We supply tooling to builders of press transfer and welding lines, who fit it to their robots and transfer rails.
They ask us for a pneumatic angular gripper, complete with its own actuator, that picks up round steel bar.

1. Volume: 400 a year.
2. It carries 14 mm hot-rolled bar to EN 10060, which measures 13.6 to 14.4 mm. Payload is 3 kg, gripped near the middle, with the gripper any way up.
3. Grip at the bar is at least 450 N at 6 bar. The supply may reach 10 bar.
4. If the air fails, the bar stays held.
5. Each jaw swings at least 40 degrees clear. Opening and closing each take 0.2 s or less, with separate speed adjustment.
6. At 6 bar, one jaw alone must push with 3 N m anywhere in its swing, to move a bar that lies askew.
7. Closed, it fits in a 135 x 135 mm footprint. Open, the jaws span no more than 180 mm. It never stands higher than 250 mm.
8. Mass is at most 2.6 kg.
9. It bolts to a flat plate with four M8 threads on a 39 x 91 mm rectangle.
10. Customers' air lines end in 1/8 NPT male fittings.
11. It signals "gripped" and "open" separately: 24 V DC, PNP, four-pin M12 plug. Empty jaws must not report "gripped".
12. It works among weld spatter and oil mist. It can be greased without coming off the robot.
13. One side takes a customer's bracket, held by an M8 screw and kept from turning.
14. The maker has a general machine shop with milling, turning, grinding, sheet work and assembly. Its suppliers cover castings, forgings, extrusions, mouldings, heat treatment, plating and standard parts.

---

**What the grip asks of the air**

The bar weighs 29 N, so the 450 N grip sets the size. With the bar 73.5 mm above the jaw pivots, each jaw needs 450 × 0.0735 = 33 N m.

A plain lever can't give that. A head about 55 mm wide has room for a lever of some 15 mm. Take a 40 mm bore with a 16 mm rod: at 6 bar it pulls 0.6 × 1,056 = 633 N. Half of that makes 316 × 0.015 = 4.7 N m, or 65 N at the bar. A spring to hold the bar without air would need 33 / 0.015 = 2,200 N for each jaw, far more than the piston could open against.

A shallow wedge helps with both: it multiplies the pull, and friction tends to lock it.

**A wedge first, then a swing**

Each jaw's arm has a curved slot with a roller in it. The slot starts as a wedge at 4.8 degrees to the stroke with the jaws empty. A bar holds each jaw about 0.8 degrees further open, so the slope runs from 0.08 to 0.10. Greased roller and guide together resist with about 0.13 of the roller's load, so the wedge should hold without air. A 10 degree wedge has a slope of 0.18 and would slip.

Slope and friction together take about 0.22 N of pull for each newton on the roller. At 6 bar that gives 316 / 0.22 = 1,440 N, and 1,440 × 27.3 / 73.5 = 530 N at the bar. At 10 bar the roller carries 2,400 N and the bar 890 N.

A 32 mm bore with the same 16 mm rod would pull 362 N and grip with about 300 N. The bore is therefore 40 mm.

Beyond the wedge, two arcs of 8 and 15 mm radius swing the jaw open within 16 mm of stroke. Another 1.5 mm lies in reserve below the empty, closed position. Retracting closes the jaws, which uses the weaker side of the piston: 633 N against 754 N.

**Two arms, one on each side of a wall**

Arms in one plane would collide. Their tails have an 8.5 mm radius round slots only 8 mm off the axis, and they swing inward as the jaws open. I put one arm on each side of a 10.6 mm centre wall. Both arms are then the same piece, turned half round.

A flat rod end, 10.4 mm thick, runs in a window in that wall and carries a cam pin toward each side. The two roller forces oppose each other but lie 10.4 mm either side of the middle, so they twist the rod. A bronze block on each pin's outer end runs in a groove of the side plate and takes 2,400 × 10.4 / 18.6 = 1,340 N at 10 bar.

Each pivot pin carries 2,400 + 890 = 3,290 N. The wall and the side plate both support it, so shear is 3,290 / (2 × 50.3) = 33 MPa in an 8 mm pin. Bending governs: 12.4 N m between supports 20.1 mm apart makes about 250 MPa, and steel at 60 HRC yields above 1,500 MPa. Only 3.8 mm of wall separates the pin from the window, but the load pushes outward, where the edge is 12.5 mm from the pin's centre.

Roller and wedge meet at about 1,320 MPa at 10 bar, from 2,400 N on an 11 mm roller with 9.2 mm of contact. That calls for hard steel on both: 100Cr6 rollers and case-hardened 16MnCr5 arms, which endure about 1,500 MPa if evenly loaded. The slots are milled before hardening, so they get 0.2 mm of play, all on the opening flank.

**Fingers that differ**

Two equal half-round fingers would enclose the bar too, but a pull away from the head would press on both curved lips and tend to spread the jaws. One finger therefore hooks over the bar and the other is an anvil that passes under the hook. The seat is 15 mm in diameter, for bar up to 14.4 mm.

Empty fingers close 1 mm past a 14 mm bar on each side. With play and spring counted, the piston should stop at about 2 mm of stroke on that bar. The bar's tolerance moves this by about 0.8 mm either way, which stays on the wedge.

A hardened sleeve round an M8 screw places each finger, and a groove over the arm's tip keeps it from turning. Both fingers are hardened 42CrMo4, against the bar's scale.

**The cylinder and its stack**

Four M6 screws from below clamp base plate, barrel and adaptor to the head. The alternative is one body with the bore in it, but a separate cylinder can be leak-tested before the mechanism goes on. The adaptor centres the head on the cylinder's front cover.

The barrel is an extruded length, because its port boss, switch grooves and screw holes run straight through. This gripper uses only about 20 m of profile a year, so the die pays only if other cylinders share the section.

The other aluminium pieces are milled or turned from bar, and the top cover is laser cut. At 400 a year I see no case for casting dies. The head and side plates are hard anodised for the sliding parts.

Seals, bumpers, bush, dowels, circlip and screws are bought. So are the two banjo flow controls, one for each direction, with 1/8 NPT inlets.

**Telling gripped from empty**

Only about 2 mm of stroke separates a held bar from empty jaws. A magnetic switch on the barrel is coarse for that. Instead a steel flag on one cam pin passes two inductive heads, each adjustable by 1.5 mm either way. "Gripped" is on from stroke 0.4 to 4.4 mm and "open" from 15 mm. Both heads' leads run inside the housing to one potted block with the M12 plug.

**Putting it together and greasing it**

The piston and front cover go into the barrel first. The adaptor follows, and the rod end is screwed in from above while a spanner holds the run-out rod. With the spring that the check below asks for, air at the lower port has to keep the rod out meanwhile. The head is lowered on and the stack clamped from below. Then come the cam pins, flag, rollers, arms, blocks and side plates, and last the sensor, cover, fingers and flow controls.

For greasing, the sensor housing, top cover and side plates come off from outside with the base still bolted down.

**Check against the brief**

- Volume, 400 a year: about eight a week; machine hours are to be worked out, and the barrel must be milled from bar unless other cylinders share its die. Cost: not costed.
- Bar of 13.6 to 14.4 mm, 3 kg: the seat fits; wedge position to be tested at both limits. Any way up, the worst is a bar on end: with friction of 0.1, 2 × 530 × 0.1 = 106 N hold its 29 N; to be tested at the robot's accelerations. A 3 kg bar is about 2.5 m long and the fingers are 19 mm wide, so how far off its middle it may be gripped is also to be tested.
- Grip: 530 N by calculation against 450 N; to be tested, since it depends on friction.
- 10 bar: pivot pins stand it by calculation; the wedge does only if evenly loaded, so its edge pressure is to be worked out. The whole gripper, and wear of the wedge, to be tested.
- Air failure: missed as drawn. The wedge holds by calculation, but with little margin, a slope of up to 0.10 against friction of 0.13; to be tested with vibration and oil. A falling bar can hurt someone, so before release a spring must be added above the piston, strong enough to hold the bar even if the wedge has no friction. The model doesn't have it yet: its force, the taller barrel, the weaker opening stroke and the higher wedge and pivot loads have to be worked out. Open jaws will then shut when the air is let out and can trap a hand, so a way to lock them open for service has to be worked out too, and the manual must warn of that.
- Swing: met, about 44 degrees each against 40.
- Time: 16 mm at 175 mm/s takes 0.09 s; to be tested with hoses fitted.
- Push of 3 N m by one jaw: at the fastest part of the swing, 8.2 degrees per millimetre, 633 N gives 4.4 N m, and about 3.5 after friction; to be tested. If both jaws push, each has only about 1.8 N m.
- Size: met as drawn. Closed, 120 x 120 mm against 135 x 135; open, about 162 mm wide against 180; highest in mid-swing, about 222 mm against 250. That leaves 28 mm for the spring's taller barrel, to be checked once the spring is chosen.
- Mass: about 2.3 kg, estimated from volumes, which leaves 0.3 kg for the spring and its taller barrel; to be weighed with them.
- Mounting: met, four 9 mm holes on 39 x 91 mm. Two of the screws sit under the sensor housing, with 81 mm of height for a short key.
- Air connection: met, 1/8 NPT.
- Signals: the supply and plug are met; the switching points, with 0.4 mm between empty and "gripped", are to be tested. Empty jaws also report "gripped" briefly as they close or open, which the brief forbids. The sensor needs a switch-on delay longer than that pass, or the buyer must be asked whether the controller may read it only once they have stopped.
- Spatter and oil: missed as drawn. The cover shields the top, but the openings for the arms have no seals. Each arm is round about its pivot where it passes the body, with a gap of 1 to 2 mm above and below. Before release, bronze wipers on the body must close these gaps; the model doesn't have them yet, and their fixing has to be worked out.
- Greasing in place: met for the mechanism, though a customer's bracket on the side plate has to come off first. The cylinder can't be opened in place, because its screws come from below; an endurance test must show that its grease outlasts the seals, or those screws must be made reachable.
- Bracket: met on the side away from the sensor, with an M8 thread, a 12 mm key and two dowel holes. The two lower plate screws are 45 mm long, since 50 mm ones would stand 0.2 mm proud under the bracket; they still have 7 mm of thread in the side plate.

design.py (build123d, millimetres) builds the pieces and their assembly, and ends with product, the parts list, where each made piece names the folder of its shop programs. Its other words: bodies: what moves as one, the first standing still; joins: how the copies of a body hold; joints: a tree, each at 0 in the pose drawn; flexible: thin and springy; stops: copies that meet at the end of a range; loops: pins that close a linkage; followers: pushed along until they touch; cables: drawn only; order: each copy with the way it comes from, and how far; show: about six seconds of the product at work; stands: false if it is held, hung or bolted down; mounted: what a wall, door or bench holds; pushed: stays until it is moved on; yearly: how many are made in a year; spec: the ratings, loads, sizes and flows of such a product; drives: what moves each axis; tools: tool points with their payload. Part 1 of 2:

FILE: design.py
"""Two-jaw angular cam gripper on a 40 mm compact air cylinder, drawn closed."""
from math import acos, atan2, cos, hypot, radians, sin, tan

from build123d import *


# The stack, from the mounting face up
SQUARE, CORNER = 55, 4.5
HALF = SQUARE / 2
BASE_T, BARREL_L, ADAPTOR_T, FLANGE_T, PLATE_H, COVER_T = 9, 49, 16, 16, 65.5, 4
Z_BARREL = BASE_T
Z_ADAPTOR = Z_BARREL + BARREL_L
Z_BODY = Z_ADAPTOR + ADAPTOR_T
Z_PLATE = Z_BODY + FLANGE_T
Z_COVER = Z_PLATE + PLATE_H
EDGE, LEAD = 0.4, 0.3  # broken edges, and the lead-in of small holes
PITCH = {3: 0.5, 4: 0.7, 5: 0.8, 6: 1, 8: 1.25}
CORE = {3: 2.5, 4: 3.3, 5: 4.2, 6: 5, 8: 6.8}
CLEAR = {3: 3.4, 4: 4.5, 5: 5.5, 6: 6.6, 8: 9}
PRESS, SLIP, RUN = -0.02, 0.02, 0.04  # reamed holes on ground m6 dowels
PULL_TAP = 8  # depth of the M5 thread in an 8 mm pull dowel, ISO 8735
PEG_D, PEG_L, PEG_HOLE = 3, 12, 7  # small locating dowels
PEG_SEAT = PEG_L / 2  # each is pressed in by half its length
PEG_FLOOR = PEG_SEAT + 0.25  # there its chamfer stops on the step that the reamer leaves 0.5 above the floor
CLOCK = (23, 13)  # one of them clocks each joint of the adaptor, here or opposite
BASE_PEG = (22, 11)  # two place the barrel on the base plate, midway between its bore and its flutes

# Base plate
BASE_L, BASE_R = 110, 8
MOUNT_X, MOUNT_Y, MOUNT_D = 39, 91, 9  # four holes for M8 or 5/16 inch screws
TIE_PITCH, TIE_SINK_D, TIE_SINK = 41, 11, 6.2  # four M6 screws from below

# Barrel
BORE, STROKE = 40, 17.5
REAR_WALL, SEAT_D, SEAT_Z = 4.5, 42, 38.5  # blind bore, and the seat of the front cover
CLIP_D, CLIP_W, CLIP_T, CLIP_Z = 44.5, 1.85, 1.75, 44.5  # groove for a circlip DIN 472 42 x 1.75
SEAL_LEAD = (0.4, 1.1)  # 20 degree lead-in for seals, across and along
BOSS_X, BOSS_FOOT, BOSS_TOP = 33.5, 22, 17
RAIL_MOUTH, RAIL_FLOOR, RAIL_DEPTH = 8.5, 11, 3  # dovetail grooves for cylinder switches
FLUTE_AT, FLUTE_W, FLUTE_DEPTH = 13.5, 7, 0.8
PORT_Z = (10, 39)
PORT_D, PORT_PITCH, PORT_CORE, PORT_MAKE_UP = 10.05, 0.941, 8.75, 6.9  # 1/8-27 NPT to ASME B1.20.1 on an 11/32 inch drill; its taper is drawn straight, at the mean major diameter
PORT_TAP, PORT_DEPTH = 10, 11.5  # a short-projection taper tap cuts to gauge size at this depth
BANJO_Z, BANJO_L, BANJO_D, BANJO_REACH, INLET_D = 10.5, 16, 18.5, 14, 16  # the flow controls, from the ports' face
AIR_D, AIR_DROP = 3, 2.7  # passage from each port's floor into the bore

# Piston, rod and front cover
RESERVE = 1.5  # travel left under the piston when the empty fingers meet; the play of pins and guides takes 0.9 of it
LIFT = STROKE - RESERVE
BUMPER_D, BUMPER_T, BUMPER_SINK = 26, 3, 2
BEAD_D, BEAD_W = 27, 1  # undercut that holds each bumper by its bead
PISTON_D, PISTON_T, NOSE_D, PISTON_NOSE = 39.6, 12, 37, 2
GROOVE_D, GROOVE_W, SEAL_Z = 33, 3, 3.1
BAND_D, BAND_W, BAND_Z = 37, 4, 7  # groove of the guide ring, which keeps the piston off the bore
MAGNET_D, MAGNET_W = 31, 2.4  # groove of the magnet, under the guide ring
MAGNET_Z, RING_PLAY = BAND_Z + (BAND_W - MAGNET_W) / 2, 0.1
PISTON_GROOVES = [(BAND_D, BAND_Z, BAND_W), (MAGNET_D, MAGNET_Z, MAGNET_W), (GROOVE_D, SEAL_Z, GROOVE_W)]
SPIGOT_D, SPIGOT_L = 12, 2.2
GASKET_GAP = 1.15  # under the rod's spigot: an O-ring 9 x 1.5 shuts the screw's hole between the two chambers
SPIGOT_SINK = SPIGOT_L + GASKET_GAP
PISTON_HOLE, PISTON_SINK_D, PISTON_SINK = 8.4, 15, 4.6  # for an M8 screw
Z_PISTON = Z_BARREL + REAR_WALL + RESERVE + BUMPER_T - BUMPER_SINK
ROD_D, ROD_PLAY, ROD_L, ROD_TAP, ROD_AF, ROD_FLAT = 16, 0.04, 43, 15, 13, 7
Z_ROD = Z_PISTON + PISTON_T - BUMPER_SINK
GLAND_D, GLAND_NOSE, GLAND_H, GLAND_BORE = 41.9, 2.5, 15.5, 16.4
GLAND_TOP = GLAND_NOSE + CLIP_Z - SEAT_Z
Z_GLAND = Z_BARREL + SEAT_Z - GLAND_NOSE
RING_D, RING_W, RING_Z = 38.8, 2.7, 4.15  # groove for an O-ring 38 x 2
ROD_SEAL_D, ROD_SEAL_Z = 22, 2
BUSH_D, BUSH_L = 18, 8
PILOT_D, PILOT_H, PILOT_SINK, PILOT_PLAY, ROD_WAY = 24, 2.5, 3, 0.06, 17
REGISTER_D = 34  # centres the head on the adaptor

# Pivots and cam
PIVOT_X, Z_PIVOT, PIN_D, PIVOT_L, PIVOT_SINK = 15, 134, 8, 30, 0.7
CAM_X, Z_CAM, CAM_PIN_L, CAM_PIN_SEAT = 8, 105, 24, 8  # one pin for each arm, set off toward its pivot and so low that its way leaves a wall round the pivot pin
ROLLER_D, ROLLER_L, SLOT_PLAY = 11, 10, 0.2  # the slot is milled before hardening; its play lies on the opening flank
SLOT_W = ROLLER_D + SLOT_PLAY
CLAMP_SLOPE, CLAMP_RUN, OVERRUN = 4.8, 4.4, 0.3  # the wedge: its slope from the stroke, and its length above the empty jaws' roller
BLEND_R, BLEND_TURN, SWING_R, SWING_TURN = 8, 65.8, 15, 32  # two arcs that swing the jaw
OPENING = 46  # 45 degrees and the play in the slot
STEM_W, STUD_L, BLADE_T, EYE_R, NECK_DROP, NECK_R = 12, 12, 10.4, 6, 17, 8  # the rod end
RELIEF_D, RELIEF_W = 6.2, 2.5
Z_ROD_END = Z_ROD + ROD_L
Y_CAM_PIN = BLADE_T / 2 - CAM_PIN_SEAT
BLOCK_W, BLOCK_T, BLOCK_R = 11.92, 6, 2.5  # the square guide blocks, with 0.08 of play in their grooves
SWEEP = 0.5  # room round the rod end, and beyond each end of the guide blocks' way
GIVE = 0.5  # the bumper and the cover's circlip let the piston run so far past the open stop
CAM_Z = (Z_CAM - RESERVE, Z_CAM + LIFT + GIVE)

# Head body: a flange and a centre wall, with a pocket for one arm on each side
WALL_T, ARM_T, ARM_PLAY, PLATE_T = 10.6, 10, 0.1, 12
Y_ARM = WALL_T / 2 + ARM_PLAY
Y_PLATE = HALF - PLATE_T
Y_PIVOT_PIN = HALF - PIVOT_SINK - PIVOT_L
PIVOT_SEAT = WALL_T / 2 - Y_PIVOT_PIN
Z_SILL = 104.5
POCKET = [(19.8, Z_SILL), (12.5, 94), (-11.5, 94), (-23, 112.5), (-23, 127), (6, 145)]  # its floor, and its back, which stays clear of the arm's tail while the bumper gives
POCKET_R, BRIDGE_R = 6.5, 5  # the bridge over the arm's hub carries the upper screws
WINDOW_W, WINDOW_R = 2 * (CAM_X + EYE_R + SWEEP), EYE_R + SWEEP  # way of the rod end
Z_WAY, WAY_R = 103, 4.5  # top and corners of the passage through which the rod end comes up
WINDOW_Z = (Z_WAY - WINDOW_R, CAM_Z[1] + WINDOW_R)
DOWEL_D, DOWEL_X, Z_DOWEL, DOWEL_SLOT = 5, -19.5, 138, 2  # above the pocket's back; it clocks the side plate in a slot
Z_SIDE_HOLE, SIDE_TAP = 82, 11  # M8 for a bracket; its depth, and its twin under the sensor

# Side plates and top cover. Four M5 screws from the sensor's side draw both plates onto the head body.
FOOT_GAP = 0.2  # the plates hang on their pins, clear of the flange
UPPER_X, Z_UPPER, FOOT_X, Z_FOOT = 10, 150, 18.5, 96
FOOT_SINK_D, FOOT_SINK = 9.5, 5.2  # for the lower screws' heads, under the sensor housing
RIB_W, RIB_H = 12, 3
GUIDE_W, GUIDE_DEPTH, GUIDE_R = 12, 6.2, BLOCK_R  # the groove's corners are no rounder than the block's
GUIDE_Z = (CAM_Z[0] - GUIDE_W / 2 - SWEEP, CAM_Z[1] + GUIDE_W / 2 + SWEEP)
LOWER_X, Z_LOWER, LOWER_DEPTH = 13, 122.5, 4.5  # dowel holes for accessories
FLAG_SLOT = 8
HOUSING_PEGS = [(-17.5, 106), (0, 149)]  # dowels of the sensor housing
COVER_R, COVER_SCREW, COVER_TAP, COVER_SINK_D = 9, (-19.5, 20.5), 10, 11.3

# Arms, about their pivots
BACK_R, ELBOW_R, THROAT_R = 29, 15, 4
HUB_R, TAIL_R, WAIST, WAIST_R = 10, 8.5, (8.6, -35.2), 7
TIP, TIP_W, ELBOW_Y, THROAT_Y = (31.5, 40), 15.9, 21, 27  # the tip stands 0.05 clear of each wall of the finger's groove, so that the sleeve places the finger

# Fingers, about their screws
FINGER_W, HEEL_X, HEEL_LOW = 19, 11.5, -10.5
ARM_GROOVE, NUT_GROOVE, WEB_T, FINGER_HOLE = 16, 13.4, 6.5, 8.5
SLEEVE_D, SLEEVE_L, SLEEVE_SEAT, SLEEVE_HOLE = 11, 6, 3, 3.3  # a centring sleeve round the screw places the finger on its arm
NUT_AF, NUT_M, NUT_H = 13, 5.5, 8  # lock nut DIN 985 M8, which its groove keeps from turning
Y_NUT = WEB_T - Y_ARM
FINGER_X, Z_FINGER = PIVOT_X + TIP[0], Z_PIVOT + TIP[1]
GRIP_D, Z_GRIP = 14, 207.5  # the rod that is carried
CRADLE_D = 15  # its seat, wide enough for hot-rolled bar to EN 10060, 13.6 to 14.4
BITE = 1  # each empty finger closes so far past the rod
CRADLE_X = BITE + (CRADLE_D - GRIP_D) / 2
HOOK_SLOPE, HOOK_HEEL, HOOK_CROTCH, HOOK_TOP, HOOK_BACK, HOOK_LIP, HOOK_R = 37.5, 12, 23, 45, 10.5, 9, 7
ANVIL_SLOPE, ANVIL_HEEL, ANVIL_CROTCH, ANVIL_TOP, ANVIL_BACK, ANVIL_R = 45, 8.5, 21, 39, 8.5, 6

# Sensor, its housing and its flag
HOUSING_W, HOUSING_T, HOUSING_H, HOUSING_CORNER = 43, 18.5, 65, 1.5
ROOM_W, ROOM_Z, ROOM_DEPTH, ROOM_R = 27, (91.5, 139.5), 7, 3.5
TRACK_W, TRACK_Z, TRACK_DEPTH, TRACK_R = 9.6, (92, 138.5), 9, 2.2  # the heads slide in it and cannot turn
HEAD_X, HEAD_T, HEAD_W, HEAD_SCREW_X, HEAD_SINK, HEAD_TAP = (-13, 4), 6, 9.5, -7.5, 3.2, 6.3
HEAD_TRIM = 1.5  # each head is set so far either way on its slotted hole
HEADS = [(Z_CAM + 2.4, 1), (Z_CAM + LIFT + 1, -1)]  # gripped and open: where each senses, and the way its nose points
HEAD_SCREWS = [z + way * HEAD_SCREW_X for z, way in HEADS]
LEAD_AT, LEAD_SLOT = (-5.5, 126.5), (13, 7)  # way of the heads and their leads
NECK_L, NECK_PLAY = 1.5, 0.3  # the sensor's neck lies in that slot and keeps it from turning on its screw
Y_SENSOR, Y_HEAD = HALF + HOUSING_T, HALF + TRACK_DEPTH - HEAD_T
SENSOR_X, SENSOR_T, SENSOR_H, SENSOR_R, Z_SENSOR = (-13, 20), 19, 18, 5, 122
LAMP_X, LAMP_W, LAMP_DEPTH = (4, 8.5, 13), 2.6, 0.8
SENSOR_SCREW, SENSOR_GRIP, SENSOR_TAP = (-5.5, 119), 14.5, 7
PLUG_X, PLUG_Y, PLUG_W, PLUG_L = -20.5, 56, 14, 14.5
FLAG_AF, FLAG_TIP, FLAG_STUD, FLAG_GAP = 6, (4, 3), 6.8, 0.8
FLAG_RELIEF = (3.8, 1.6)
FLAG_L = Y_HEAD - FLAG_GAP - Y_CAM_PIN - CAM_PIN_L

TIES = [(i * TIE_PITCH / 2, j * TIE_PITCH / 2) for i, j in ((1, 1), (-1, 1), (-1, -1), (1, -1))]
MOUNTS = [(i * MOUNT_X / 2, j * MOUNT_Y / 2) for i, j in ((1, 1), (-1, 1), (-1, -1), (1, -1))]
FEET, UPPERS, LOWERS = ([(side * x, z) for side in (1, -1)] for x, z in ((FOOT_X, Z_FOOT), (UPPER_X, Z_UPPER), (LOWER_X, Z_LOWER)))
HEAD_CLOCK = (-CLOCK[0], -CLOCK[1])
BASE_PEGS = [BASE_PEG, (-BASE_PEG[0], -BASE_PEG[1])]
COVER_SCREWS = [COVER_SCREW, (-COVER_SCREW[0], -COVER_SCREW[1])]
DOWN, TO_X, TO_Y, FROM_Y = Rot(180, 0, 0), Rot(0, 90, 0), Rot(-90, 0, 0), Rot(90, 0, 0)  # where a hole's mouth looks
HALF_TURN = Rot(0, 0, 180)
ON_FLOOR, HANGING = (Align.CENTER, Align.CENTER, Align.MIN), (Align.CENTER, Align.CENTER, Align.MAX)


def drill_depth(thread, depth):
    return depth + 3 * PITCH[thread]


def sunk(d, depth, lead=LEAD):
    """A hole with a lead-in at each current location."""
    Cylinder(d / 2, depth, align=HANGING, mode=Mode.SUBTRACT)
    Cone(d / 2, d / 2 + lead, lead, align=HANGING, mode=Mode.SUBTRACT)


def tapped(thread, depth):
    """A blind tapped hole at each current location."""
    sunk(thread, depth)
    Hole(CORE[thread] / 2, drill_depth(thread, depth))


def turned(*points):
    """A half section through (diameter, z) points, to revolve about z."""
    with BuildSketch(Plane.XZ) as section:
        with BuildLine():
            Polyline([(d / 2, z) for d, z in points], close=True)
        make_face()
    return section.sketch


def square_section():
    with BuildSketch() as section:
        Rectangle(SQUARE, SQUARE)
        chamfer(section.vertices(), CORNER)
    return section.sketch


def upright(width, span, radius, foot, x=0):
    """A round-cornered opening in the XZ plane between two heights of the stack, in a piece that stands at foot."""
    with BuildSketch(Plane.XZ) as opening:
        with Locations((x, sum(span) / 2 - foot)):
            RectangleRounded(width, span[1] - span[0], radius)
    return opening.sketch


def slot(length, width, x, z, rotation=0):
    """A round-ended opening in the XZ plane."""
    with BuildSketch(Plane.XZ) as opening:
        with Locations((x, z)):
            SlotOverall(length, width, rotation=rotation)
    return opening.sketch


def rim(part, z):
    """The outer edges of the flat face at height z."""
    return max((f for f in part.faces().filter_by(Plane.XY) if abs(f.center().Z - z) < 1e-4), key=lambda f: f.area).outer_wire().edges()


def corners(sketch, points):
    return [v for v in sketch.vertices() if any(hypot(v.X - x, v.Y - y) < 1e-4 for x, y in points)]


def make_base_plate():
    with BuildPart() as plate:
        with BuildSketch():
            RectangleRounded(SQUARE, BASE_L, BASE_R)
        extrude(amount=BASE_T)
        chamfer(rim(plate, 0) + rim(plate, BASE_T), EDGE)
        with Locations([(x, y, BASE_T) for x, y in MOUNTS]):
            sunk(MOUNT_D, BASE_T, EDGE)
        with Locations([(x, y, BASE_T) for x, y in BASE_PEGS]):
            sunk(PEG_D + PRESS, PEG_FLOOR)
        with Locations([Pos(x, y) * DOWN for x, y in TIES]):
            sunk(TIE_SINK_D, TIE_SINK)
            Hole(CLEAR[6] / 2)
    return plate.part


def barrel_section():
    """The extruded profile: a port boss on one side, a switch groove and two flutes on the others."""
    with BuildSketch() as section:
        Rectangle(SQUARE, SQUARE)
        chamfer(section.vertices(), CORNER)
        Polygon((HALF, -BOSS_FOOT / 2), (BOSS_X, -BOSS_TOP / 2), (BOSS_X, BOSS_TOP / 2), (HALF, BOSS_FOOT / 2), align=None)
        with PolarLocations(HALF, 3, start_angle=90, angular_range=270):
            Polygon((0, -RAIL_MOUTH / 2), (0, RAIL_MOUTH / 2), (-RAIL_DEPTH, RAIL_FLOOR / 2), (-RAIL_DEPTH, -RAIL_FLOOR / 2), align=None, mode=Mode.SUBTRACT)
            with Locations((0, FLUTE_AT), (0, -FLUTE_AT)):
                Polygon((0, -FLUTE_W / 2), (0, FLUTE_W / 2), (-FLUTE_DEPTH, FLUTE_W / 2 - 1), (-FLUTE_DEPTH, 1 - FLUTE_W / 2), align=None, mode=Mode.SUBTRACT)
        fillet(section.vertices(), 0.5)
        with Locations(TIES):
            Circle(CLEAR[6] / 2, mode=Mode.SUBTRACT)
    return section.sketch


def make_barrel():
    across, along = SEAL_LEAD
    with BuildPart() as barrel:
        extrude(barrel_section(), amount=BARREL_L)
        revolve(turned((0, REAR_WALL), (BORE, REAR_WALL), (BORE, SEAT_Z - along), (BORE + 2 * across, SEAT_Z), (SEAT_D, SEAT_Z),
                       (SEAT_D, BARREL_L - along), (SEAT_D + 2 * across, BARREL_L), (0, BARREL_L)), Axis.Z, mode=Mode.SUBTRACT)
        with Locations((0, 0, CLIP_Z)):
            Cylinder(CLIP_D / 2, CLIP_W, align=ON_FLOOR, mode=Mode.SUBTRACT)
        with Locations([Pos(BOSS_X, 0, z) * TO_X for z in PORT_Z]):
            sunk(PORT_D, PORT_TAP)
            Hole(PORT_CORE / 2, PORT_DEPTH)
        with Locations([Pos(BORE / 2, 0, z - AIR_DROP) * TO_X for z in PORT_Z]):
            Hole(AIR_D / 2, BOSS_X - BORE / 2 - PORT_DEPTH + 1)
        with Locations(Pos(*CLOCK, BARREL_L), *[Pos(x, y) * DOWN for x, y in BASE_PEGS]):
            sunk(PEG_D + RUN, PEG_HOLE)
    return barrel.part


def make_piston():
    with BuildPart() as piston:
        revolve(turned((0, 0), (NOSE_D - 1, 0), (NOSE_D, 0.5), (NOSE_D, PISTON_NOSE), (PISTON_D - 0.6, PISTON_NOSE), (PISTON_D, PISTON_NOSE + LEAD),
                       (PISTON_D, PISTON_T - LEAD), (PISTON_D - 0.6, PISTON_T), (0, PISTON_T)), Axis.Z)
        for d, z, width in PISTON_GROOVES:
            revolve(turned((d, z), (BORE, z), (BORE, z + width), (d, z + width)), Axis.Z, mode=Mode.SUBTRACT)
        with Locations(Pos(0, 0, PISTON_T), DOWN):
            sunk(BUMPER_D, BUMPER_SINK)
            with Locations((0, 0, -BUMPER_SINK)):
                Cylinder(BEAD_D / 2, BEAD_W, align=ON_FLOOR, mode=Mode.SUBTRACT)
        with Locations((0, 0, PISTON_T - BUMPER_SINK)):
            sunk(SPIGOT_D, SPIGOT_SINK)
        with Locations(DOWN):
            CounterBoreHole(PISTON_HOLE / 2, PISTON_SINK_D / 2, PISTON_SINK)
    return piston.part


def make_piston_rod():
    d, spigot = ROD_D - ROD_PLAY, SPIGOT_D - ROD_PLAY
    across, along = SEAL_LEAD
    with BuildPart() as rod:
        revolve(turned((0, -SPIGOT_L), (spigot - 2 * LEAD, -SPIGOT_L), (spigot, LEAD - SPIGOT_L), (spigot, 0), (d, 0), (d, ROD_L - along), (d - 2 * across, ROD_L), (0, ROD_L)), Axis.Z)
        with Locations(Pos(0, 0, ROD_L), Pos(0, 0, -SPIGOT_L) * DOWN):
            tapped(8, ROD_TAP)
        with Locations([(0, side * (ROD_AF + ROD_D) / 2, ROD_L - ROD_FLAT) for side in (1, -1)]):
            Box(ROD_D, ROD_D, ROD_FLAT, align=ON_FLOOR, mode=Mode.SUBTRACT)  # spanner flats
    return rod.part


def make_front_cover():
    pilot = PILOT_D - PILOT_PLAY
    with BuildPart() as cover:
        revolve(turned((0, 0), (NOSE_D - 1, 0), (NOSE_D, 0.5), (NOSE_D, GLAND_NOSE), (GLAND_D - 0.6, GLAND_NOSE), (GLAND_D, GLAND_NOSE + LEAD), (GLAND_D, GLAND_TOP),
                       (pilot, GLAND_TOP), (pilot, GLAND_H - 0.5), (pilot - 1, GLAND_H), (0, GLAND_H)), Axis.Z)
        revolve(turned((RING_D, RING_Z), (SEAT_D, RING_Z), (SEAT_D, RING_Z + RING_W), (RING_D, RING_Z + RING_W)), Axis.Z, mode=Mode.SUBTRACT)
        with Locations(DOWN):
            sunk(GLAND_BORE, GLAND_H)
        with Locations((0, 0, GLAND_H)):
            sunk(BUSH_D, BUSH_L, 0.5)
        with Locations((0, 0, ROD_SEAL_Z)):
            Cylinder(ROD_SEAL_D / 2, GROOVE_W, align=ON_FLOOR, mode=Mode.SUBTRACT)
    return cover.part


def make_adaptor():
    with BuildPart() as adaptor:
        extrude(square_section(), amount=ADAPTOR_T)
        chamfer(rim(adaptor, 0) + rim(adaptor, ADAPTOR_T), EDGE)
        with Locations((0, 0, ADAPTOR_T)):
            Cylinder((REGISTER_D - PILOT_PLAY) / 2, PILOT_H, align=ON_FLOOR)
        chamfer(rim(adaptor, ADAPTOR_T + PILOT_H), EDGE)
        with Locations(DOWN):
            sunk(PILOT_D, PILOT_SINK, EDGE)
            Hole(ROD_WAY / 2)
        with Locations([Pos(x, y) * DOWN for x, y in TIES]):
            sunk(CLEAR[6], ADAPTOR_T)
        with Locations(Pos(*CLOCK) * DOWN, Pos(*HEAD_CLOCK, ADAPTOR_T)):
            sunk(PEG_D + PRESS, PEG_FLOOR)
    return adaptor.part


def pocket_section():
    """The room in which one arm swings, in x and z of the head body; it is open on the arm's side, up to the top."""
    wall = [(x, z - Z_BODY) for x, z in POCKET]
    bridge, top, out = (UPPER_X + BRIDGE_R, wall[-1][1]), Z_COVER - Z_BODY + 2 * POCKET_R, HALF + 2 * POCKET_R
    with BuildSketch() as room:
        Polygon((bridge[0], top), bridge, *wall[::-1], (out, wall[0][1]), (out, top), align=None)
        fillet(corners(room, wall), POCKET_R)
        fillet(corners(room, [bridge]), BRIDGE_R)
    return room.sketch


def way_section():
    with BuildSketch() as way:
        RectangleRounded(WINDOW_W, ROD_WAY, WAY_R)
    return way.sketch


def make_head_body():
    with BuildPart() as body:
        extrude(square_section(), amount=FLANGE_T)
        chamfer(rim(body, 0), EDGE)
        with Locations((0, 0, FLANGE_T)):
            Box(SQUARE, 2 * Y_PLATE, PLATE_H, align=ON_FLOOR)
        with Locations(DOWN):
            sunk(REGISTER_D, PILOT_SINK, EDGE)
        extrude(way_section(), amount=Z_WAY - Z_BODY, mode=Mode.SUBTRACT)
        chamfer(next(f for f in body.faces().filter_by(Plane.XY) if abs(f.center().Z - PILOT_SINK) < 1e-4).inner_wires()[0].edges(), EDGE)
        for turn in (Location(), HALF_TURN):
            extrude(turn * Plane.XZ.offset(-Y_PLATE).location * pocket_section(), amount=Y_PLATE - WALL_T / 2, mode=Mode.SUBTRACT)
        extrude(upright(WINDOW_W, WINDOW_Z, WINDOW_R, Z_BODY), amount=WALL_T / 2, both=True, mode=Mode.SUBTRACT)
        with Locations([Pos(x, y) * DOWN for x, y in TIES]):
            sunk(6, FLANGE_T)
        with Locations([Pos(x, Y_PLATE, z - Z_BODY) * TO_Y for x, z in FEET + UPPERS]):
            sunk(CLEAR[5], 2 * Y_PLATE)
        with Locations(Pos(*HEAD_CLOCK) * DOWN):
            sunk(PEG_D + RUN, PEG_HOLE)
        with PolarLocations(0, 2):
            with Locations(Pos(PIVOT_X, WALL_T / 2, Z_PIVOT - Z_BODY) * TO_Y):
                sunk(PIN_D + PRESS, PIVOT_SEAT)
            with Locations(Pos(DOWEL_X, Y_PLATE, Z_DOWEL - Z_BODY) * TO_Y):
                sunk(DOWEL_D + PRESS, PEG_SEAT)
            with Locations(Pos(0, HALF, Z_SIDE_HOLE - Z_BODY) * TO_Y):
                tapped(8, SIDE_TAP)
    return body.part


def guide_groove():
    return upright(GUIDE_W, GUIDE_Z, GUIDE_R, Z_PLATE, CAM_X)


def dowel_slot():
    return slot(DOWEL_D + DOWEL_SLOT, DOWEL_D + RUN, DOWEL_X, Z_DOWEL - Z_PLATE)


def on_plate(places):
    """Places of the stack on the outer face of a side plate."""
    return Locations([Pos(x, PLATE_T, z - Z_PLATE) * TO_Y for x, z in places])


def plate_features(plate):
    """What both side plates have. y = 0 is the inner face, z = 0 the top of the flange."""
    with Locations((0, PLATE_T / 2, FOOT_GAP)):
        Box(SQUARE, PLATE_T, PLATE_H - FOOT_GAP, align=ON_FLOOR)
    chamfer(plate.edges().filter_by(Axis.Z).group_by(Axis.Y)[-1], CORNER)
    extrude(guide_groove(), amount=-GUIDE_DEPTH, mode=Mode.SUBTRACT)
    extrude(dowel_slot(), amount=-PEG_HOLE, mode=Mode.SUBTRACT)
    chamfer([edge for wire in plate.faces().sort_by(Axis.Y)[0].inner_wires() for edge in wire.edges()], LEAD)
    with Locations(Pos(PIVOT_X, PLATE_T, Z_PIVOT - Z_PLATE) * TO_Y, Pos(PIVOT_X, 0, Z_PIVOT - Z_PLATE) * FROM_Y):
        sunk(PIN_D + SLIP, PLATE_T)
    with Locations((COVER_SCREW[0], COVER_SCREW[1] - Y_PLATE, PLATE_H)):
        tapped(5, COVER_TAP)


def make_side_plate():
    with BuildPart() as plate:
        plate_features(plate)
        with Locations((0, PLATE_T + RIB_H / 2, FOOT_GAP)):
            Box(RIB_W, RIB_H, PLATE_H - FOOT_GAP, align=ON_FLOOR)  # key for accessories
        with on_plate(FEET + UPPERS):
            sunk(5, PLATE_T)
        with Locations([Pos(x, 0, z - Z_PLATE) * FROM_Y for x, z in FEET + UPPERS]):
            sunk(5, PLATE_T)
        with on_plate(LOWERS):
            sunk(DOWEL_D + RUN, LOWER_DEPTH)
    return plate.part


def make_sensor_plate():
    with BuildPart() as plate:
        plate_features(plate)
        extrude(slot(STROKE + GIVE + FLAG_SLOT, FLAG_SLOT, CAM_X, sum(CAM_Z) / 2 - Z_PLATE, 90), amount=-PLATE_T, mode=Mode.SUBTRACT)
        with on_plate(UPPERS):
            sunk(CLEAR[5], PLATE_T)
        with on_plate(FEET):
            CounterBoreHole(CLEAR[5] / 2, FOOT_SINK_D / 2, FOOT_SINK)
        with on_plate(HOUSING_PEGS):
            sunk(PEG_D + PRESS, PEG_FLOOR)
    return plate.part


def make_top_cover():
    with BuildPart() as cover:
        with BuildSketch():
            RectangleRounded(SQUARE, SQUARE, COVER_R)
        extrude(amount=COVER_T)
        with Locations([(x, y, COVER_T) for x, y in COVER_SCREWS]):
            CounterSinkHole(CLEAR[5] / 2, COVER_SINK_D / 2, counter_sink_angle=90)
    return cover.part


def rod_end_section(foot=0):
    """A stem that widens to an eye for each cam pin."""
    eye, stem, side = Z_CAM - Z_ROD_END, STEM_W / 2, CAM_X + EYE_R
    right = [(stem, foot), (stem, eye - NECK_DROP), (side, eye - EYE_R / 2), (side, eye + EYE_R)]
    with BuildSketch() as section:
        Polygon(*right, *[(-x, z) for x, z in right[::-1]], align=None)
        for (x, z), radius in zip(right[1:], (NECK_R, EYE_R, EYE_R)):
            fillet(corners(section, [(x, z), (-x, z)]), radius)
    return section.sketch


def make_rod_end():
    with BuildPart() as end:
        extrude(Plane.XZ * rod_end_section(), amount=BLADE_T / 2, both=True)
        revolve(turned((0, -STUD_L), (6.4, -STUD_L), (8, 0.8 - STUD_L), (8, -RELIEF_W), (RELIEF_D, -RELIEF_W), (RELIEF_D, 0), (0, 0)), Axis.Z)
        with PolarLocations(0, 2):
            with Locations(Pos(CAM_X, BLADE_T / 2, Z_CAM - Z_ROD_END) * TO_Y):
                sunk(PIN_D + PRESS, CAM_PIN_SEAT)
    return end.part


def make_roller():
    with BuildPart() as roller:
        Cylinder(ROLLER_D / 2, ROLLER_L, align=ON_FLOOR)
        chamfer(roller.edges().filter_by(GeomType.CIRCLE), EDGE)
        with Locations(Pos(0, 0, ROLLER_L), DOWN):
            sunk(PIN_D + RUN, ROLLER_L)
    return roller.part


def make_guide_block():
    with BuildPart() as block:
        with BuildSketch():
            RectangleRounded(BLOCK_W, BLOCK_W, BLOCK_R)
        extrude(amount=BLOCK_T)
        chamfer(rim(block, 0) + rim(block, BLOCK_T), LEAD)
        with Locations(Pos(0, 0, BLOCK_T), DOWN):
            sunk(PIN_D + RUN, BLOCK_T)
    return block.part


def wrap(circles):
    """Draws a closed line anticlockwise round (x, y, r) circles; a negative r is a hollow."""
    runs = []
    for (x0, y0, r0), (x1, y1, r1) in zip(circles, circles[1:] + circles[:1]):
        a = atan2(y1 - y0, x1 - x0) - acos((r0 - r1) / hypot(x1 - x0, y1 - y0))
        runs.append(Line((x0 + r0 * cos(a), y0 + r0 * sin(a)), (x1 + r1 * cos(a), y1 + r1 * sin(a))))
    for before, after in zip(runs, runs[1:] + runs[:1]):
        TangentArc(before @ 1, after @ 0, tangent=before % 1)


def cam_line():
    """The middle of the arm's slot: a flat wedge that clamps and locks, a blend, and a run that swings the jaw."""
    slope = radians(CLAMP_SLOPE)
    closed = (CAM_X - PIVOT_X - SLOT_PLAY / 2 * cos(slope), Z_CAM - Z_PIVOT + SLOT_PLAY / 2 * sin(slope))
    with BuildLine() as line:
        wedge = PolarLine(closed, CLAMP_RUN, 90 - CLAMP_SLOPE)
        Line(wedge @ 0 - (wedge % 0) * (RESERVE + OVERRUN), wedge @ 0)
        blend = JernArc(wedge @ 1, wedge % 1, BLEND_R, -BLEND_TURN)
        JernArc(blend @ 1, blend % 1, SWING_R, SWING_TURN)
    return line.wire()


def make_arm():
    way = cam_line()
    tail, nose = way.vertices().sort_by(Axis.Y)[0], way.edges().filter_by(GeomType.CIRCLE).sort_by(SortBy.RADIUS)[0].arc_center
    with BuildPart() as arm:
        with BuildSketch():
            with BuildLine():
                wrap([(0, 0, BACK_R), (TIP[0] + TIP_W / 2 - ELBOW_R, ELBOW_Y, ELBOW_R), (*TIP, TIP_W / 2),
                      (TIP[0] - TIP_W / 2 - THROAT_R, THROAT_Y, -THROAT_R), (0, 0, HUB_R), (nose.X, nose.Y, BLEND_R + TAIL_R),
                      (tail.X, tail.Y, TAIL_R), (*WAIST, -WAIST_R)])
            make_face()
            SlotArc(way, SLOT_W, mode=Mode.SUBTRACT)
        extrude(amount=ARM_T)
        chamfer(arm.edges().group_by(Axis.Z)[0] + arm.edges().group_by(Axis.Z)[-1], EDGE)
        with Locations(Pos(0, 0, ARM_T), DOWN):
            sunk(PIN_D + RUN, ARM_T, EDGE)
        with Locations(Pos(*TIP) * DOWN):
            sunk(FINGER_HOLE, ARM_T, EDGE)
        with Locations((*TIP, ARM_T)):
            sunk(SLEEVE_D + SLIP, SLEEVE_SEAT)
    return arm.part


def finger_heel():
    """The I-shaped heel: one groove is keyed on the arm, the other holds the nut."""
    for width, z in ((ARM_GROOVE, -Y_ARM - FINGER_W / 2), (NUT_GROOVE, Y_NUT + FINGER_W / 2)):
        with Locations((0, 0, z)):
            Box(width, 2 * (HOOK_HEEL + 3), FINGER_W, mode=Mode.SUBTRACT)
    with Locations((0, 0, Y_NUT)):
        sunk(FINGER_HOLE, WEB_T)
    with Locations(Pos(0, 0, -Y_ARM) * DOWN):
        sunk(SLEEVE_D + SLIP, SLEEVE_HOLE)


def hook_section():
    lean, mid, grip = tan(radians(HOOK_SLOPE)), -FINGER_X, Z_GRIP - Z_FINGER
    root = (mid + HOOK_BACK + (HOOK_TOP - HOOK_HEEL) * lean, HOOK_HEEL)
    with BuildSketch() as side:
        Polygon((HEEL_X, HEEL_LOW), (HEEL_X, HOOK_HEEL), root, (mid + HOOK_BACK, HOOK_TOP), (mid - HOOK_LIP, HOOK_TOP), (mid - HOOK_LIP, grip + CRADLE_D / 2),
                (mid - CRADLE_X, grip + CRADLE_D / 2), (mid, grip), (mid, HOOK_CROTCH), (mid + (HOOK_CROTCH - HEEL_LOW) * lean, HEEL_LOW), align=None)
        fillet(corners(side, [root]), HOOK_R)
        with Locations((mid - CRADLE_X, grip)):
            Circle(CRADLE_D / 2, mode=Mode.SUBTRACT)
    return side.sketch


def anvil_section():
    lean, mid, grip = tan(radians(ANVIL_SLOPE)), -FINGER_X, Z_GRIP - Z_FINGER
    root, deepest = (mid + ANVIL_BACK + (ANVIL_TOP - ANVIL_HEEL) * lean, ANVIL_HEEL), mid - BITE + GRIP_D / 2
    with BuildSketch() as side:
        Polygon((HEEL_X, HEEL_LOW), (HEEL_X, ANVIL_HEEL), root, (mid + ANVIL_BACK, ANVIL_TOP), (deepest, ANVIL_TOP), (deepest, grip),
                (mid, grip), (mid, ANVIL_CROTCH), (mid + (ANVIL_CROTCH - HEEL_LOW) * lean, HEEL_LOW), align=None)
        fillet(corners(side, [root]), ANVIL_R)
        with Locations((mid - CRADLE_X, grip)):
            Circle(CRADLE_D / 2, mode=Mode.SUBTRACT)
    return side.sketch


def make_hook_finger():
    with BuildPart() as finger:
        extrude(hook_section(), amount=FINGER_W / 2, both=True)
        chamfer(rim(finger, FINGER_W / 2) + rim(finger, -FINGER_W / 2), LEAD)
        finger_heel()
    return finger.part


def make_anvil_finger():
    with BuildPart() as finger:
        extrude(anvil_section(), amount=FINGER_W / 2, both=True)
        chamfer(rim(finger, FINGER_W / 2) + rim(finger, -FINGER_W / 2), LEAD)
        finger_heel()
    return finger.part


def sensor_room():
    return upright(ROOM_W, ROOM_Z, ROOM_R, Z_PLATE)


def head_track():
    return upright(TRACK_W, TRACK_Z, TRACK_R, Z_PLATE, CAM_X)


def make_sensor_housing():
    """y = 0 lies on the sensor plate, z = 0 is level with the top of the flange."""
    with BuildPart() as housing:
        with Locations((0, HOUSING_T / 2, 0)):
            Box(HOUSING_W, HOUSING_T, HOUSING_H, align=ON_FLOOR)
        chamfer(housing.edges().filter_by(Axis.Z).group_by(Axis.Y)[-1], HOUSING_CORNER)
        chamfer(housing.edges().filter_by(Axis.X).group_by(Axis.Y)[-1], EDGE)
        extrude(sensor_room(), amount=-ROOM_DEPTH, mode=Mode.SUBTRACT)
        chamfer(housing.faces().sort_by(Axis.Y)[0].inner_wires()[0].edges(), EDGE)
        extrude(head_track(), amount=-TRACK_DEPTH, mode=Mode.SUBTRACT)
        extrude(slot(*LEAD_SLOT, LEAD_AT[0], LEAD_AT[1] - Z_PLATE), amount=-HOUSING_T, mode=Mode.SUBTRACT)
        with Locations([Pos(x, HOUSING_T, z - Z_PLATE) * TO_Y for x, z in UPPERS]):
            sunk(CLEAR[5], HOUSING_T)
        with Locations([Pos(x, 0, z - Z_PLATE) * FROM_Y for x, z in HOUSING_PEGS]):
            sunk(PEG_D + RUN, PEG_HOLE)
        with Locations([Pos(CAM_X, TRACK_DEPTH, z - Z_PLATE) * FROM_Y for z in HEAD_SCREWS]):
            tapped(3, HEAD_TAP)
        with Locations(Pos(SENSOR_SCREW[0], HOUSING_T, SENSOR_SCREW[1] - Z_PLATE) * TO_Y):
            tapped(4, SENSOR_TAP)
    return housing.part


def make_sensor_flag():
    """Hexagon bar with a stud, and a narrow tip that the heads see."""
    (d, w), (tip_d, tip_l) = FLAG_RELIEF, FLAG_TIP
    with BuildPart() as flag:
        with BuildSketch():
            RegularPolygon(FLAG_AF / 2, 6, major_radius=False)
        extrude(amount=FLAG_L - tip_l)
        revolve(turned((0, -FLAG_STUD), (4, -FLAG_STUD), (5, 0.5 - FLAG_STUD), (5, -w), (d, -w), (d, 0), (tip_d, 0), (tip_d, FLAG_L), (0, FLAG_L)), Axis.Z)
    return flag.part


# Bought parts

def socket(af, z, depth):
    with BuildSketch(Plane.XY.offset(z)) as hexagon:
        RegularPolygon(af / 2, 6, major_radius=False)
    extrude(hexagon.sketch, amount=-depth, mode=Mode.SUBTRACT)


def shank(d, length):
    tip = min(0.6, 0.12 * d)
    return (0, -length), (d - 2 * tip, -length), (d, tip - length)


def make_cap_screw(d, length):
    head, af = {3: (5.5, 2.5), 4: (7, 3), 5: (8.5, 4), 6: (10, 5), 8: (13, 6)}[d]
    with BuildPart() as screw:
        revolve(turned(*shank(d, length), (d, 0), (head, 0), (head, 0.9 * d), (0.9 * head, d), (0, d)), Axis.Z)
        socket(af, d, 0.55 * d)
    return screw.part


def make_cover_screw():
    with BuildPart() as screw:
        revolve(turned(*shank(5, 12), (5, -3.1), (11.2, 0), (0, 0)), Axis.Z)
        socket(3, 0, 1.9)
    return screw.part


def make_piston_screw():
    with BuildPart() as screw:
        revolve(turned(*shank(8, 16), (8, 0), (14, 0), (14, 0.7), (12.6, 1.8), (6.5, 4.4), (0, 4.4)), Axis.Z)
        socket(5, 4.4, 2.6)
    return screw.part


def make_finger_nut():
    with BuildPart() as nut:
        with BuildSketch():
            RegularPolygon(NUT_AF / 2, 6, major_radius=False, rotation=30)
        extrude(amount=NUT_H)
        revolve(turned((8, 0), (12.8, 0), (15.1, 0.7), (15.1, NUT_M - 0.7), (12.6, NUT_M), (12.6, NUT_H - 1.2), (12, NUT_H - 0.4), (10.8, NUT_H), (8, NUT_H)), Axis.Z, mode=Mode.INTERSECT)
    return nut.part


def make_dowel(d, length):
    with BuildPart() as pin:
        Cylinder(d / 2, length, align=ON_FLOOR)
        chamfer(pin.edges().filter_by(GeomType.CIRCLE), d / 10)
    return pin.part


def make_pull_dowel(length):
    """ISO 8735, for blind holes, with an M5 thread in its top end; its air flat is left off"""
    with BuildPart() as pin:
        Cylinder(PIN_D / 2, length, align=ON_FLOOR)
        chamfer(pin.edges().filter_by(GeomType.CIRCLE), 0.5)
        with Locations((0, 0, length)):
            tapped(5, PULL_TAP)
    return pin.part


def make_rod_bush():
    outer = BUSH_D + 0.04  # free size, before it is pressed in
    with BuildPart() as bush:
        revolve(turned((ROD_D, 0), (outer, 0), (outer, BUSH_L), (ROD_D, BUSH_L)), Axis.Z)
        chamfer(bush.edges().filter_by(GeomType.CIRCLE), 0.25)
    return bush.part


def make_bumper():
    """z = 0 is the face with the bead."""
    bore, bead = ROD_D + 0.5, BEAD_D - 0.1
    with BuildPart() as bumper:
        revolve(turned((bore, 0), (BUMPER_D, 0), (bead, BEAD_W / 2), (bead, BEAD_W), (BUMPER_D, BEAD_W), (BUMPER_D, BUMPER_T), (bore, BUMPER_T)), Axis.Z)
    return bumper.part


def make_split_ring(inner, outer, groove):
    """A ring that is opened over the piston; z = 0 is the lower wall of its groove."""
    low, high = RING_PLAY / 2, groove - RING_PLAY / 2
    with BuildPart() as ring:
        revolve(turned((inner, low), (outer, low), (outer, high), (inner, high)), Axis.Z, revolution_arc=357)
    return ring.part


def make_sleeve():
    with BuildPart() as sleeve:
        Cylinder(SLEEVE_D / 2, SLEEVE_L, align=ON_FLOOR)
        chamfer(sleeve.edges().filter_by(GeomType.CIRCLE), LEAD)
        Hole(FINGER_HOLE / 2)
    return sleeve.part


def make_seal(inner, outer):
    """A compact pneumatic seal with round lips, at its free size."""
    with BuildPart() as seal:
        with BuildSketch(Plane.XZ):
            with Locations(((inner + outer) / 4, 0)):
                SlotOverall((outer - inner) / 2, 2.4)
        revolve(axis=Axis.Z)
    return seal.part


def make_o_ring(bore, cord):
    with BuildPart() as ring:
        Torus((bore + cord) / 2, cord / 2)
    return ring.part


def make_circlip():
    with BuildPart() as clip:
        with BuildSketch():
            Circle(CLIP_D / 2)
            with Locations((0.8, 0)):
                Circle(CLIP_D / 2 - 3.3, mode=Mode.SUBTRACT)
            with PolarLocations(18, 2, start_angle=-24, angular_range=96):
                Circle(3)
                Circle(1.25, mode=Mode.SUBTRACT)
            Polygon((0, 0), (30, -8), (30, 8), align=None, mode=Mode.SUBTRACT)
        extrude(amount=CLIP_T)
    return clip.part


def make_throttle_stem():
    """The flow control's hollow bolt with its needle screw; z = 0 is the port's face."""
    low, high = BANJO_Z - BANJO_L / 2, BANJO_Z + BANJO_L / 2
    with BuildPart() as stem:
        revolve(turned((4, -PORT_MAKE_UP), (8.4, -PORT_MAKE_UP), (PORT_D, 0.9 - PORT_MAKE_UP), (PORT_D, 0), (15, 0), (15, low), (12, low), (12, high), (17.5, high), (17.5, high + 4.5), (15.5, high + 5.5),
                       (14, high + 5.5), (14, high + 7.5), (12.5, high + 8.5), (7.5, high + 8.5), (7.5, high + 10), (0, high + 10), (0, BANJO_Z + 3), (4, BANJO_Z + 3)), Axis.Z)
        with BuildSketch(Plane.XY.offset(high)):
            Circle(10)
            RegularPolygon(8, 6, major_radius=False, mode=Mode.SUBTRACT)  # for a 16 mm spanner
        extrude(amount=6, mode=Mode.SUBTRACT)
        with Locations(Pos(0, 0, BANJO_Z) * TO_Y):
            Hole(2, 7)
        with Locations((0, 0, high + 10)):
            Box(8, 1.2, 2.6, mode=Mode.SUBTRACT)
    return stem.part


def banjo_ways():
    """A banjo's inlet, tapped 1/8 NPT, and its bore round the stem."""
    with Locations(Pos(0, BANJO_REACH, BANJO_Z) * TO_Y):
        sunk(PORT_D, PORT_MAKE_UP, 0.5)
        Cylinder(2, BANJO_REACH, align=HANGING, mode=Mode.SUBTRACT)
    with Locations((0, 0, BANJO_Z)):
        Hole(6, BANJO_L)


def make_throttle_body():
    """The lower flow control's round banjo."""
    with BuildPart() as banjo:
        with Locations((0, 0, BANJO_Z)):
            Cylinder(BANJO_D / 2, BANJO_L)
        fillet(banjo.edges().filter_by(GeomType.CIRCLE), 0.8)
        inlet = INLET_D - 0.5
        revolve(Pos(0, 0, BANJO_Z) * TO_Y * turned((0, 0), (inlet, 0), (inlet, BANJO_REACH - 0.6), (inlet - 1.2, BANJO_REACH), (0, BANJO_REACH)), Axis((0, 0, BANJO_Z), (0, 1, 0)))
        banjo_ways()
    return banjo.part


def make_throttle_block():
    """The upper flow control's banjo, a block with rounded edges."""
    with BuildPart() as banjo:
        with Locations((0, (BANJO_REACH - BANJO_D / 2) / 2, BANJO_Z)):
            Box(BANJO_D, BANJO_REACH + BANJO_D / 2, BANJO_L)
        fillet(banjo.edges().filter_by(Axis.Z).group_by(Axis.Y)[0], 5)
        with Locations(Pos(0, BANJO_REACH, BANJO_Z) * TO_Y):
            Box(2 * BANJO_D, 2 * BANJO_D, BANJO_REACH - BANJO_D / 2, align=HANGING, mode=Mode.SUBTRACT)
        with BuildSketch(Plane.XZ.offset(-BANJO_D / 2)):
            with Locations((0, BANJO_Z)):
                RectangleRounded(BANJO_D, BANJO_L, 6)
        extrude(amount=BANJO_D / 2 - BANJO_REACH)
        banjo_ways()
    return banjo.part


def make_sensor():
    """The potted block; three lamps run round its upper edge. y = 0 lies on the housing, z = 0 is its middle."""
    (x0, x1), h = SENSOR_X, SENSOR_H / 2
    with BuildSketch(Plane.YZ) as skin:
        with Locations((SENSOR_T, 1.5)):
            Rectangle(2 * (SENSOR_R + 1), SENSOR_H, align=(Align.CENTER, Align.CENTER))
        with Locations((SENSOR_T - LAMP_DEPTH, h - LAMP_DEPTH)):
            RectangleRounded(SENSOR_T, 2 * SENSOR_H, SENSOR_R - LAMP_DEPTH, align=Align.MAX, mode=Mode.SUBTRACT)
    with BuildPart() as block:
        with BuildSketch(Plane.YZ.offset(x0)) as end:
            Rectangle(SENSOR_T, SENSOR_H, align=(Align.MIN, Align.CENTER))
            fillet(corners(end, [(SENSOR_T, h)]), SENSOR_R)
        extrude(amount=x1 - x0)
        with BuildSketch(Plane.XZ):
            Polygon((x1, h - 5), (x1, h), (x1 - 4, h), align=None)
        extrude(amount=-SENSOR_T, mode=Mode.SUBTRACT)
        for x in LAMP_X:
            extrude(Pos(x, 0, 0) * skin.sketch, amount=LAMP_W / 2, both=True, mode=Mode.SUBTRACT)
        extrude(slot(LEAD_SLOT[0] - NECK_PLAY, LEAD_SLOT[1] - NECK_PLAY, LEAD_AT[0], LEAD_AT[1] - Z_SENSOR), amount=NECK_L)
        with Locations(Pos(SENSOR_SCREW[0], SENSOR_T, SENSOR_SCREW[1] - Z_SENSOR) * TO_Y):
            CounterBoreHole(CLEAR[4] / 2, 4.25, SENSOR_T - SENSOR_GRIP)
    return block.part


def make_sensor_swivel():
    with BuildPart() as swivel:
        Box(PLUG_W, PLUG_W, SENSOR_H)
        fillet(swivel.edges(), 0.8)
        with Locations(Pos(PLUG_W / 2, 0, 0) * TO_X):
            Cylinder(5.5, SENSOR_X[0] - PLUG_X - PLUG_W / 2, align=ON_FLOOR)
    return swivel.part


def make_sensor_plug():
    """M12 x 1, A-coded, four pins."""
    with BuildPart() as plug:
        revolve(turned((0, 0), (10.5, 0), (10.5, -4), (12, -5), (12, 0.6 - PLUG_L), (10.8, -PLUG_L), (8.4, -PLUG_L), (8.4, 9 - PLUG_L), (0, 9 - PLUG_L)), Axis.Z)
        with Locations((0, 0, 3 - PLUG_L)):
            with PolarLocations(2.5, 4, start_angle=45):
                Cylinder(0.5, 6, align=ON_FLOOR)
            with Locations((3.9, 0)):
                Box(1.4, 1.4, 6, align=ON_FLOOR)  # key
    return plug.part


def make_sensor_head():
    """z = 0 is its back; it senses at x = 0."""
    with BuildPart() as head:
        with Locations((sum(HEAD_X) / 2, 0)):
            Box(HEAD_X[1] - HEAD_X[0], HEAD_W, HEAD_T, align=ON_FLOOR)
        fillet(head.edges().filter_by(Axis.Z), 1)
        for width, depth in ((6, HEAD_SINK), (CLEAR[3], HEAD_T)):
            with BuildSketch(Plane.XY.offset(HEAD_T)):
                with Locations((HEAD_SCREW_X, 0)):
                    SlotCenterToCenter(2 * HEAD_TRIM, width)
            extrude(amount=-depth, mode=Mode.SUBTRACT)
    return head.part

if __name__ == "__main__":
    arm, roller, block, dowel, peg = make_arm(), make_roller(), make_guide_block(), make_dowel(DOWEL_D, PEG_L), make_dowel(PEG_D, PEG_L)
    pivot_pin, cam_pin, bumper, stem, head = make_pull_dowel(PIVOT_L), make_pull_dowel(CAM_PIN_L), make_bumper(), make_throttle_stem(), make_sensor_head()
    tie_screw, foot_screw, finger_screw, housing_screw, head_screw = (make_cap_screw(*size) for size in ((6, 80), (5, 45), (8, 25), (5, 70), (3, 8)))
    cover_screw, nut, sleeve = make_cover_screw(), make_finger_nut(), make_sleeve()
    sides = (Location(), HALF_TURN)  # the anvil jaw's side, then the hook jaw's
    ports = [Pos(BOSS_X, 0, Z_BARREL + z) * TO_X for z in PORT_Z]
    assembly = Compound(children=[
        Location() * make_base_plate(),  # Base plate-1
        *[Pos(x, y, TIE_SINK) * DOWN * tie_screw for x, y in TIES],  # Tie screw
        Pos(0, 0, Z_BARREL) * make_barrel(),  # Barrel-1
        Pos(0, 0, Z_GLAND) * make_front_cover(),  # Front cover-1
        Pos(0, 0, Z_GLAND + RING_Z + RING_W / 2) * make_o_ring(38, 2),  # Cover O-ring-1
        Pos(0, 0, Z_GLAND + ROD_SEAL_Z + GROOVE_W / 2) * make_seal(ROD_D - 0.9, ROD_SEAL_D),  # Rod seal-1
        Pos(0, 0, Z_GLAND + GLAND_H - BUSH_L) * make_rod_bush(),  # Rod bush-1
        Pos(0, 0, Z_BARREL + CLIP_Z) * make_circlip(),  # Circlip-1
        Pos(0, 0, Z_PISTON) * make_piston(),  # Piston-1
        Pos(0, 0, Z_PISTON + SEAL_Z + GROOVE_W / 2) * make_seal(GROOVE_D, BORE + 1),  # Piston seal-1
        Pos(0, 0, Z_PISTON + MAGNET_Z) * make_split_ring(MAGNET_D, BAND_D - 2 * RING_PLAY, MAGNET_W),  # Magnet ring-1
        Pos(0, 0, Z_PISTON + BAND_Z) * HALF_TURN * make_split_ring(BAND_D, BORE - RUN, BAND_W),  # Guide ring-1
        *[place * bumper for place in (Pos(0, 0, Z_PISTON + BUMPER_SINK) * DOWN, Pos(0, 0, Z_ROD))],  # Bumper
        Pos(0, 0, Z_ROD - SPIGOT_L - GASKET_GAP / 2) * make_o_ring(9, 1.5),  # Piston O-ring-1
        Pos(0, 0, Z_PISTON + PISTON_SINK) * DOWN * make_piston_screw(),  # Piston screw-1
        Pos(0, 0, Z_ROD) * make_piston_rod(),  # Piston rod-1
        *[port * stem for port in ports],  # Flow control stem
        ports[0] * make_throttle_body(),  # Flow control banjo-1
        ports[1] * make_throttle_block(),  # Flow control block-1
        Pos(0, 0, Z_ADAPTOR) * make_adaptor(),  # Adaptor-1
        Pos(0, 0, Z_BODY) * make_head_body(),  # Head body-1
        Pos(0, 0, Z_ROD_END) * make_rod_end(),  # Rod end-1
        *[side * Pos(CAM_X, Y_CAM_PIN, Z_CAM) * TO_Y * cam_pin for side in sides],  # Cam pin
        *[side * Pos(CAM_X, Y_ARM + (ARM_T - ROLLER_L) / 2, Z_CAM) * TO_Y * roller for side in sides],  # Roller
        *[side * Pos(CAM_X, Y_PLATE + (GUIDE_DEPTH - BLOCK_T) / 2, Z_CAM) * TO_Y * block for side in sides],  # Guide block
        *[side * Pos(PIVOT_X, Y_PIVOT_PIN, Z_PIVOT) * TO_Y * pivot_pin for side in sides],  # Pivot pin
        *[side * Pos(DOWEL_X, Y_PLATE - PEG_SEAT, Z_DOWEL) * TO_Y * dowel for side in sides],  # Plate dowel
        *[side * Pos(PIVOT_X, Y_ARM + ARM_T, Z_PIVOT) * FROM_Y * arm for side in sides],  # Arm
        Pos(0, Y_PLATE, Z_PLATE) * make_sensor_plate(),  # Sensor plate-1
        HALF_TURN * Pos(0, Y_PLATE, Z_PLATE) * make_side_plate(),  # Side plate-1
        *[Pos(x, HALF - FOOT_SINK, z) * TO_Y * foot_screw for x, z in FEET],  # Plate screw
        Pos(0, 0, Z_COVER) * make_top_cover(),  # Top cover-1
        *[Pos(x, y, Z_COVER + COVER_T - 0.05) * cover_screw for x, y in COVER_SCREWS],  # Cover screw
        *[side * Pos(FINGER_X, Y_ARM + SLEEVE_SEAT, Z_FINGER) * FROM_Y * sleeve for side in sides],  # Centring sleeve
        Pos(FINGER_X, 0, Z_FINGER) * FROM_Y * make_anvil_finger(),  # Anvil finger-1
        HALF_TURN * Pos(FINGER_X, 0, Z_FINGER) * FROM_Y * make_hook_finger(),  # Hook finger-1
        *[side * Pos(FINGER_X, Y_ARM + ARM_T, Z_FINGER) * TO_Y * finger_screw for side in sides],  # Finger screw
        *[side * Pos(FINGER_X, -Y_NUT, Z_FINGER) * FROM_Y * nut for side in sides],  # Finger nut
        Pos(CAM_X, Y_CAM_PIN + CAM_PIN_L, Z_CAM) * TO_Y * make_sensor_flag(),  # Sensor flag-1
        *[Pos(x, HALF - PEG_SEAT, z) * TO_Y * peg for x, z in HOUSING_PEGS],  # Locating dowel
        *[Pos(x, y, BASE_T - PEG_SEAT) * peg for x, y in BASE_PEGS],  # Locating dowel
        *[Pos(x, y, z - PEG_SEAT) * peg for (x, y), z in ((CLOCK, Z_ADAPTOR), (HEAD_CLOCK, Z_BODY))],  # Locating dowel
        Pos(0, HALF, Z_PLATE) * make_sensor_housing(),  # Sensor housing-1
        *[Pos(x, Y_SENSOR, z) * TO_Y * housing_screw for x, z in UPPERS],  # Housing screw
        *[Pos(CAM_X, Y_HEAD + HEAD_T, z) * FROM_Y * Rot(0, 0, 90 * way) * head for z, way in HEADS],  # Sensor head
        *[Pos(CAM_X, Y_HEAD + HEAD_SINK, z) * FROM_Y * head_screw for z in HEAD_SCREWS],  # Head screw
        Pos(0, Y_SENSOR, Z_SENSOR) * make_sensor(),  # Sensor-1
        Pos(PLUG_X, PLUG_Y, Z_SENSOR) * make_sensor_swivel(),  # Sensor swivel-1
        Pos(PLUG_X, PLUG_Y, Z_SENSOR - SENSOR_H / 2) * make_sensor_plug(),  # Sensor plug-1
        Pos(SENSOR_SCREW[0], Y_SENSOR + SENSOR_GRIP, SENSOR_SCREW[1]) * TO_Y * make_cap_screw(4, 20),  # Sensor screw-1
    ])

ALU, BARREL_ALU, STEEL, ARM_STEEL = "aluminium 6061-T6", "aluminium 6063-T6", "alloy steel 42CrMo4", "case-hardening steel 16MnCr5"
HARD_COAT, BLACK, OXIDE = "#38383b anodised", "#28282c anodised", "#4d382f blackened steel"
THROTTLE = "banjo flow control 1/8 NPT male and female, meter-out, 10 bar"
SENSOR = "twin inductive sensor 10-30 V DC, 2 x PNP 100 mA, short-circuit protected, with two slotted heads of 2 mm range and M12 plug"


def thread(male, d, start, end, pitch=None):
    return {"male": male, "d": d, "pitch": pitch or PITCH[d], "from": [0, 0, start], "to": [0, 0, end]}


def copies(name, count):
    return [f"{name}-{k + 1}" for k in range(count)]


def put(names, way, travel):
    return {"put": [names] if isinstance(names, str) else names, "from": way, "travel": travel}


UP, BELOW, BACK, FRONT, RIGHT = [0, 0, 1], [0, 0, -1], [0, 1, 0], [0, -1, 0], [1, 0, 0]
GUIDES = [(name, [side * CAM_X, side * (Y_PLATE + GUIDE_DEPTH / 2), Z_CAM]) for name, side in (("rear guide", 1), ("front guide", -1))]
HOUSING_DOWELS, BASE_DOWELS, ADAPTOR_DOWELS = (copies("Locating dowel", 6)[k:k + 2] for k in (0, 2, 4))
GRIP_FORCE = 890  # N at the seat at 10 bar, greased: 528 N of pull press a roller with 2400 N on the wedge, at levers of 27.3 and 73.5 mm
Y_LEAD = Y_HEAD + 2
LEADS = [[([CAM_X - HEAD_W / 2, Y_LEAD, HEADS[0][0]], [-1, 0, 0]), ([LEAD_AT[0] - 3, Y_LEAD - 1, SENSOR_SCREW[1]], [0, 0, 1]),
          ([LEAD_AT[0] - 3, HALF + 11, LEAD_AT[1]], BACK), ([LEAD_AT[0] - 3, Y_SENSOR - NECK_L, LEAD_AT[1]], BACK)],
         [([CAM_X - HEAD_W / 2, Y_LEAD, LEAD_AT[1]], [-1, 0, 0]), ([LEAD_AT[0] + 2, HALF + 11, LEAD_AT[1]], BACK), ([LEAD_AT[0] + 2, Y_SENSOR - NECK_L, LEAD_AT[1]], BACK)]]

product = {
    "name": "Pneumatic angular gripper with 40 mm actuator",
    "yearly": 400,
    "pieces": {
        "Base plate": {"folder": "base_plate", "material": ALU, "finish": BLACK},
        "Barrel": {"folder": "barrel", "material": BARREL_ALU, "finish": "aluminium"},
        "Front cover": {"folder": "front_cover", "material": ALU, "finish": "aluminium"},
        "Piston": {"folder": "piston", "material": ALU, "finish": "aluminium"},
        "Piston rod": {"folder": "piston_rod", "material": "stainless steel 303", "finish": "stainless steel", "threads": [thread(False, 8, ROD_L, ROD_L - ROD_TAP), thread(False, 8, -SPIGOT_L, ROD_TAP - SPIGOT_L)]},
        "Adaptor": {"folder": "adaptor", "material": ALU, "finish": HARD_COAT},
        "Head body": {"folder": "head_body", "material": ALU, "finish": HARD_COAT},
        "Side plate": {"folder": "side_plate", "material": ALU, "finish": HARD_COAT},
        "Sensor plate": {"folder": "sensor_plate", "material": ALU, "finish": HARD_COAT},
        "Top cover": {"folder": "top_cover", "material": ALU, "finish": HARD_COAT},
        "Rod end": {"folder": "rod_end", "material": STEEL, "finish": "blackened steel", "threads": [thread(True, 8, -RELIEF_W, -STUD_L)]},
        "Roller": {"folder": "roller", "material": "bearing steel 100Cr6", "finish": "steel"},
        "Guide block": {"folder": "guide_block", "material": "phosphor bronze", "finish": "bronze"},
        "Arm": {"folder": "arm", "material": ARM_STEEL, "finish": "blackened steel"},
        "Hook finger": {"folder": "hook_finger", "material": STEEL, "finish": OXIDE},
        "Anvil finger": {"folder": "anvil_finger", "material": STEEL, "finish": OXIDE},
        "Sensor housing": {"folder": "sensor_housing", "material": ALU, "finish": BLACK},
        "Sensor flag": {"folder": "sensor_flag", "material": "free-cutting steel 11SMnPb30", "finish": "zinc steel", "threads": [thread(True, 5, -FLAG_RELIEF[1], -FLAG_STUD)]},
        "Tie screw": {"bought": "ISO4762 M6x80", "finish": "blackened steel"},
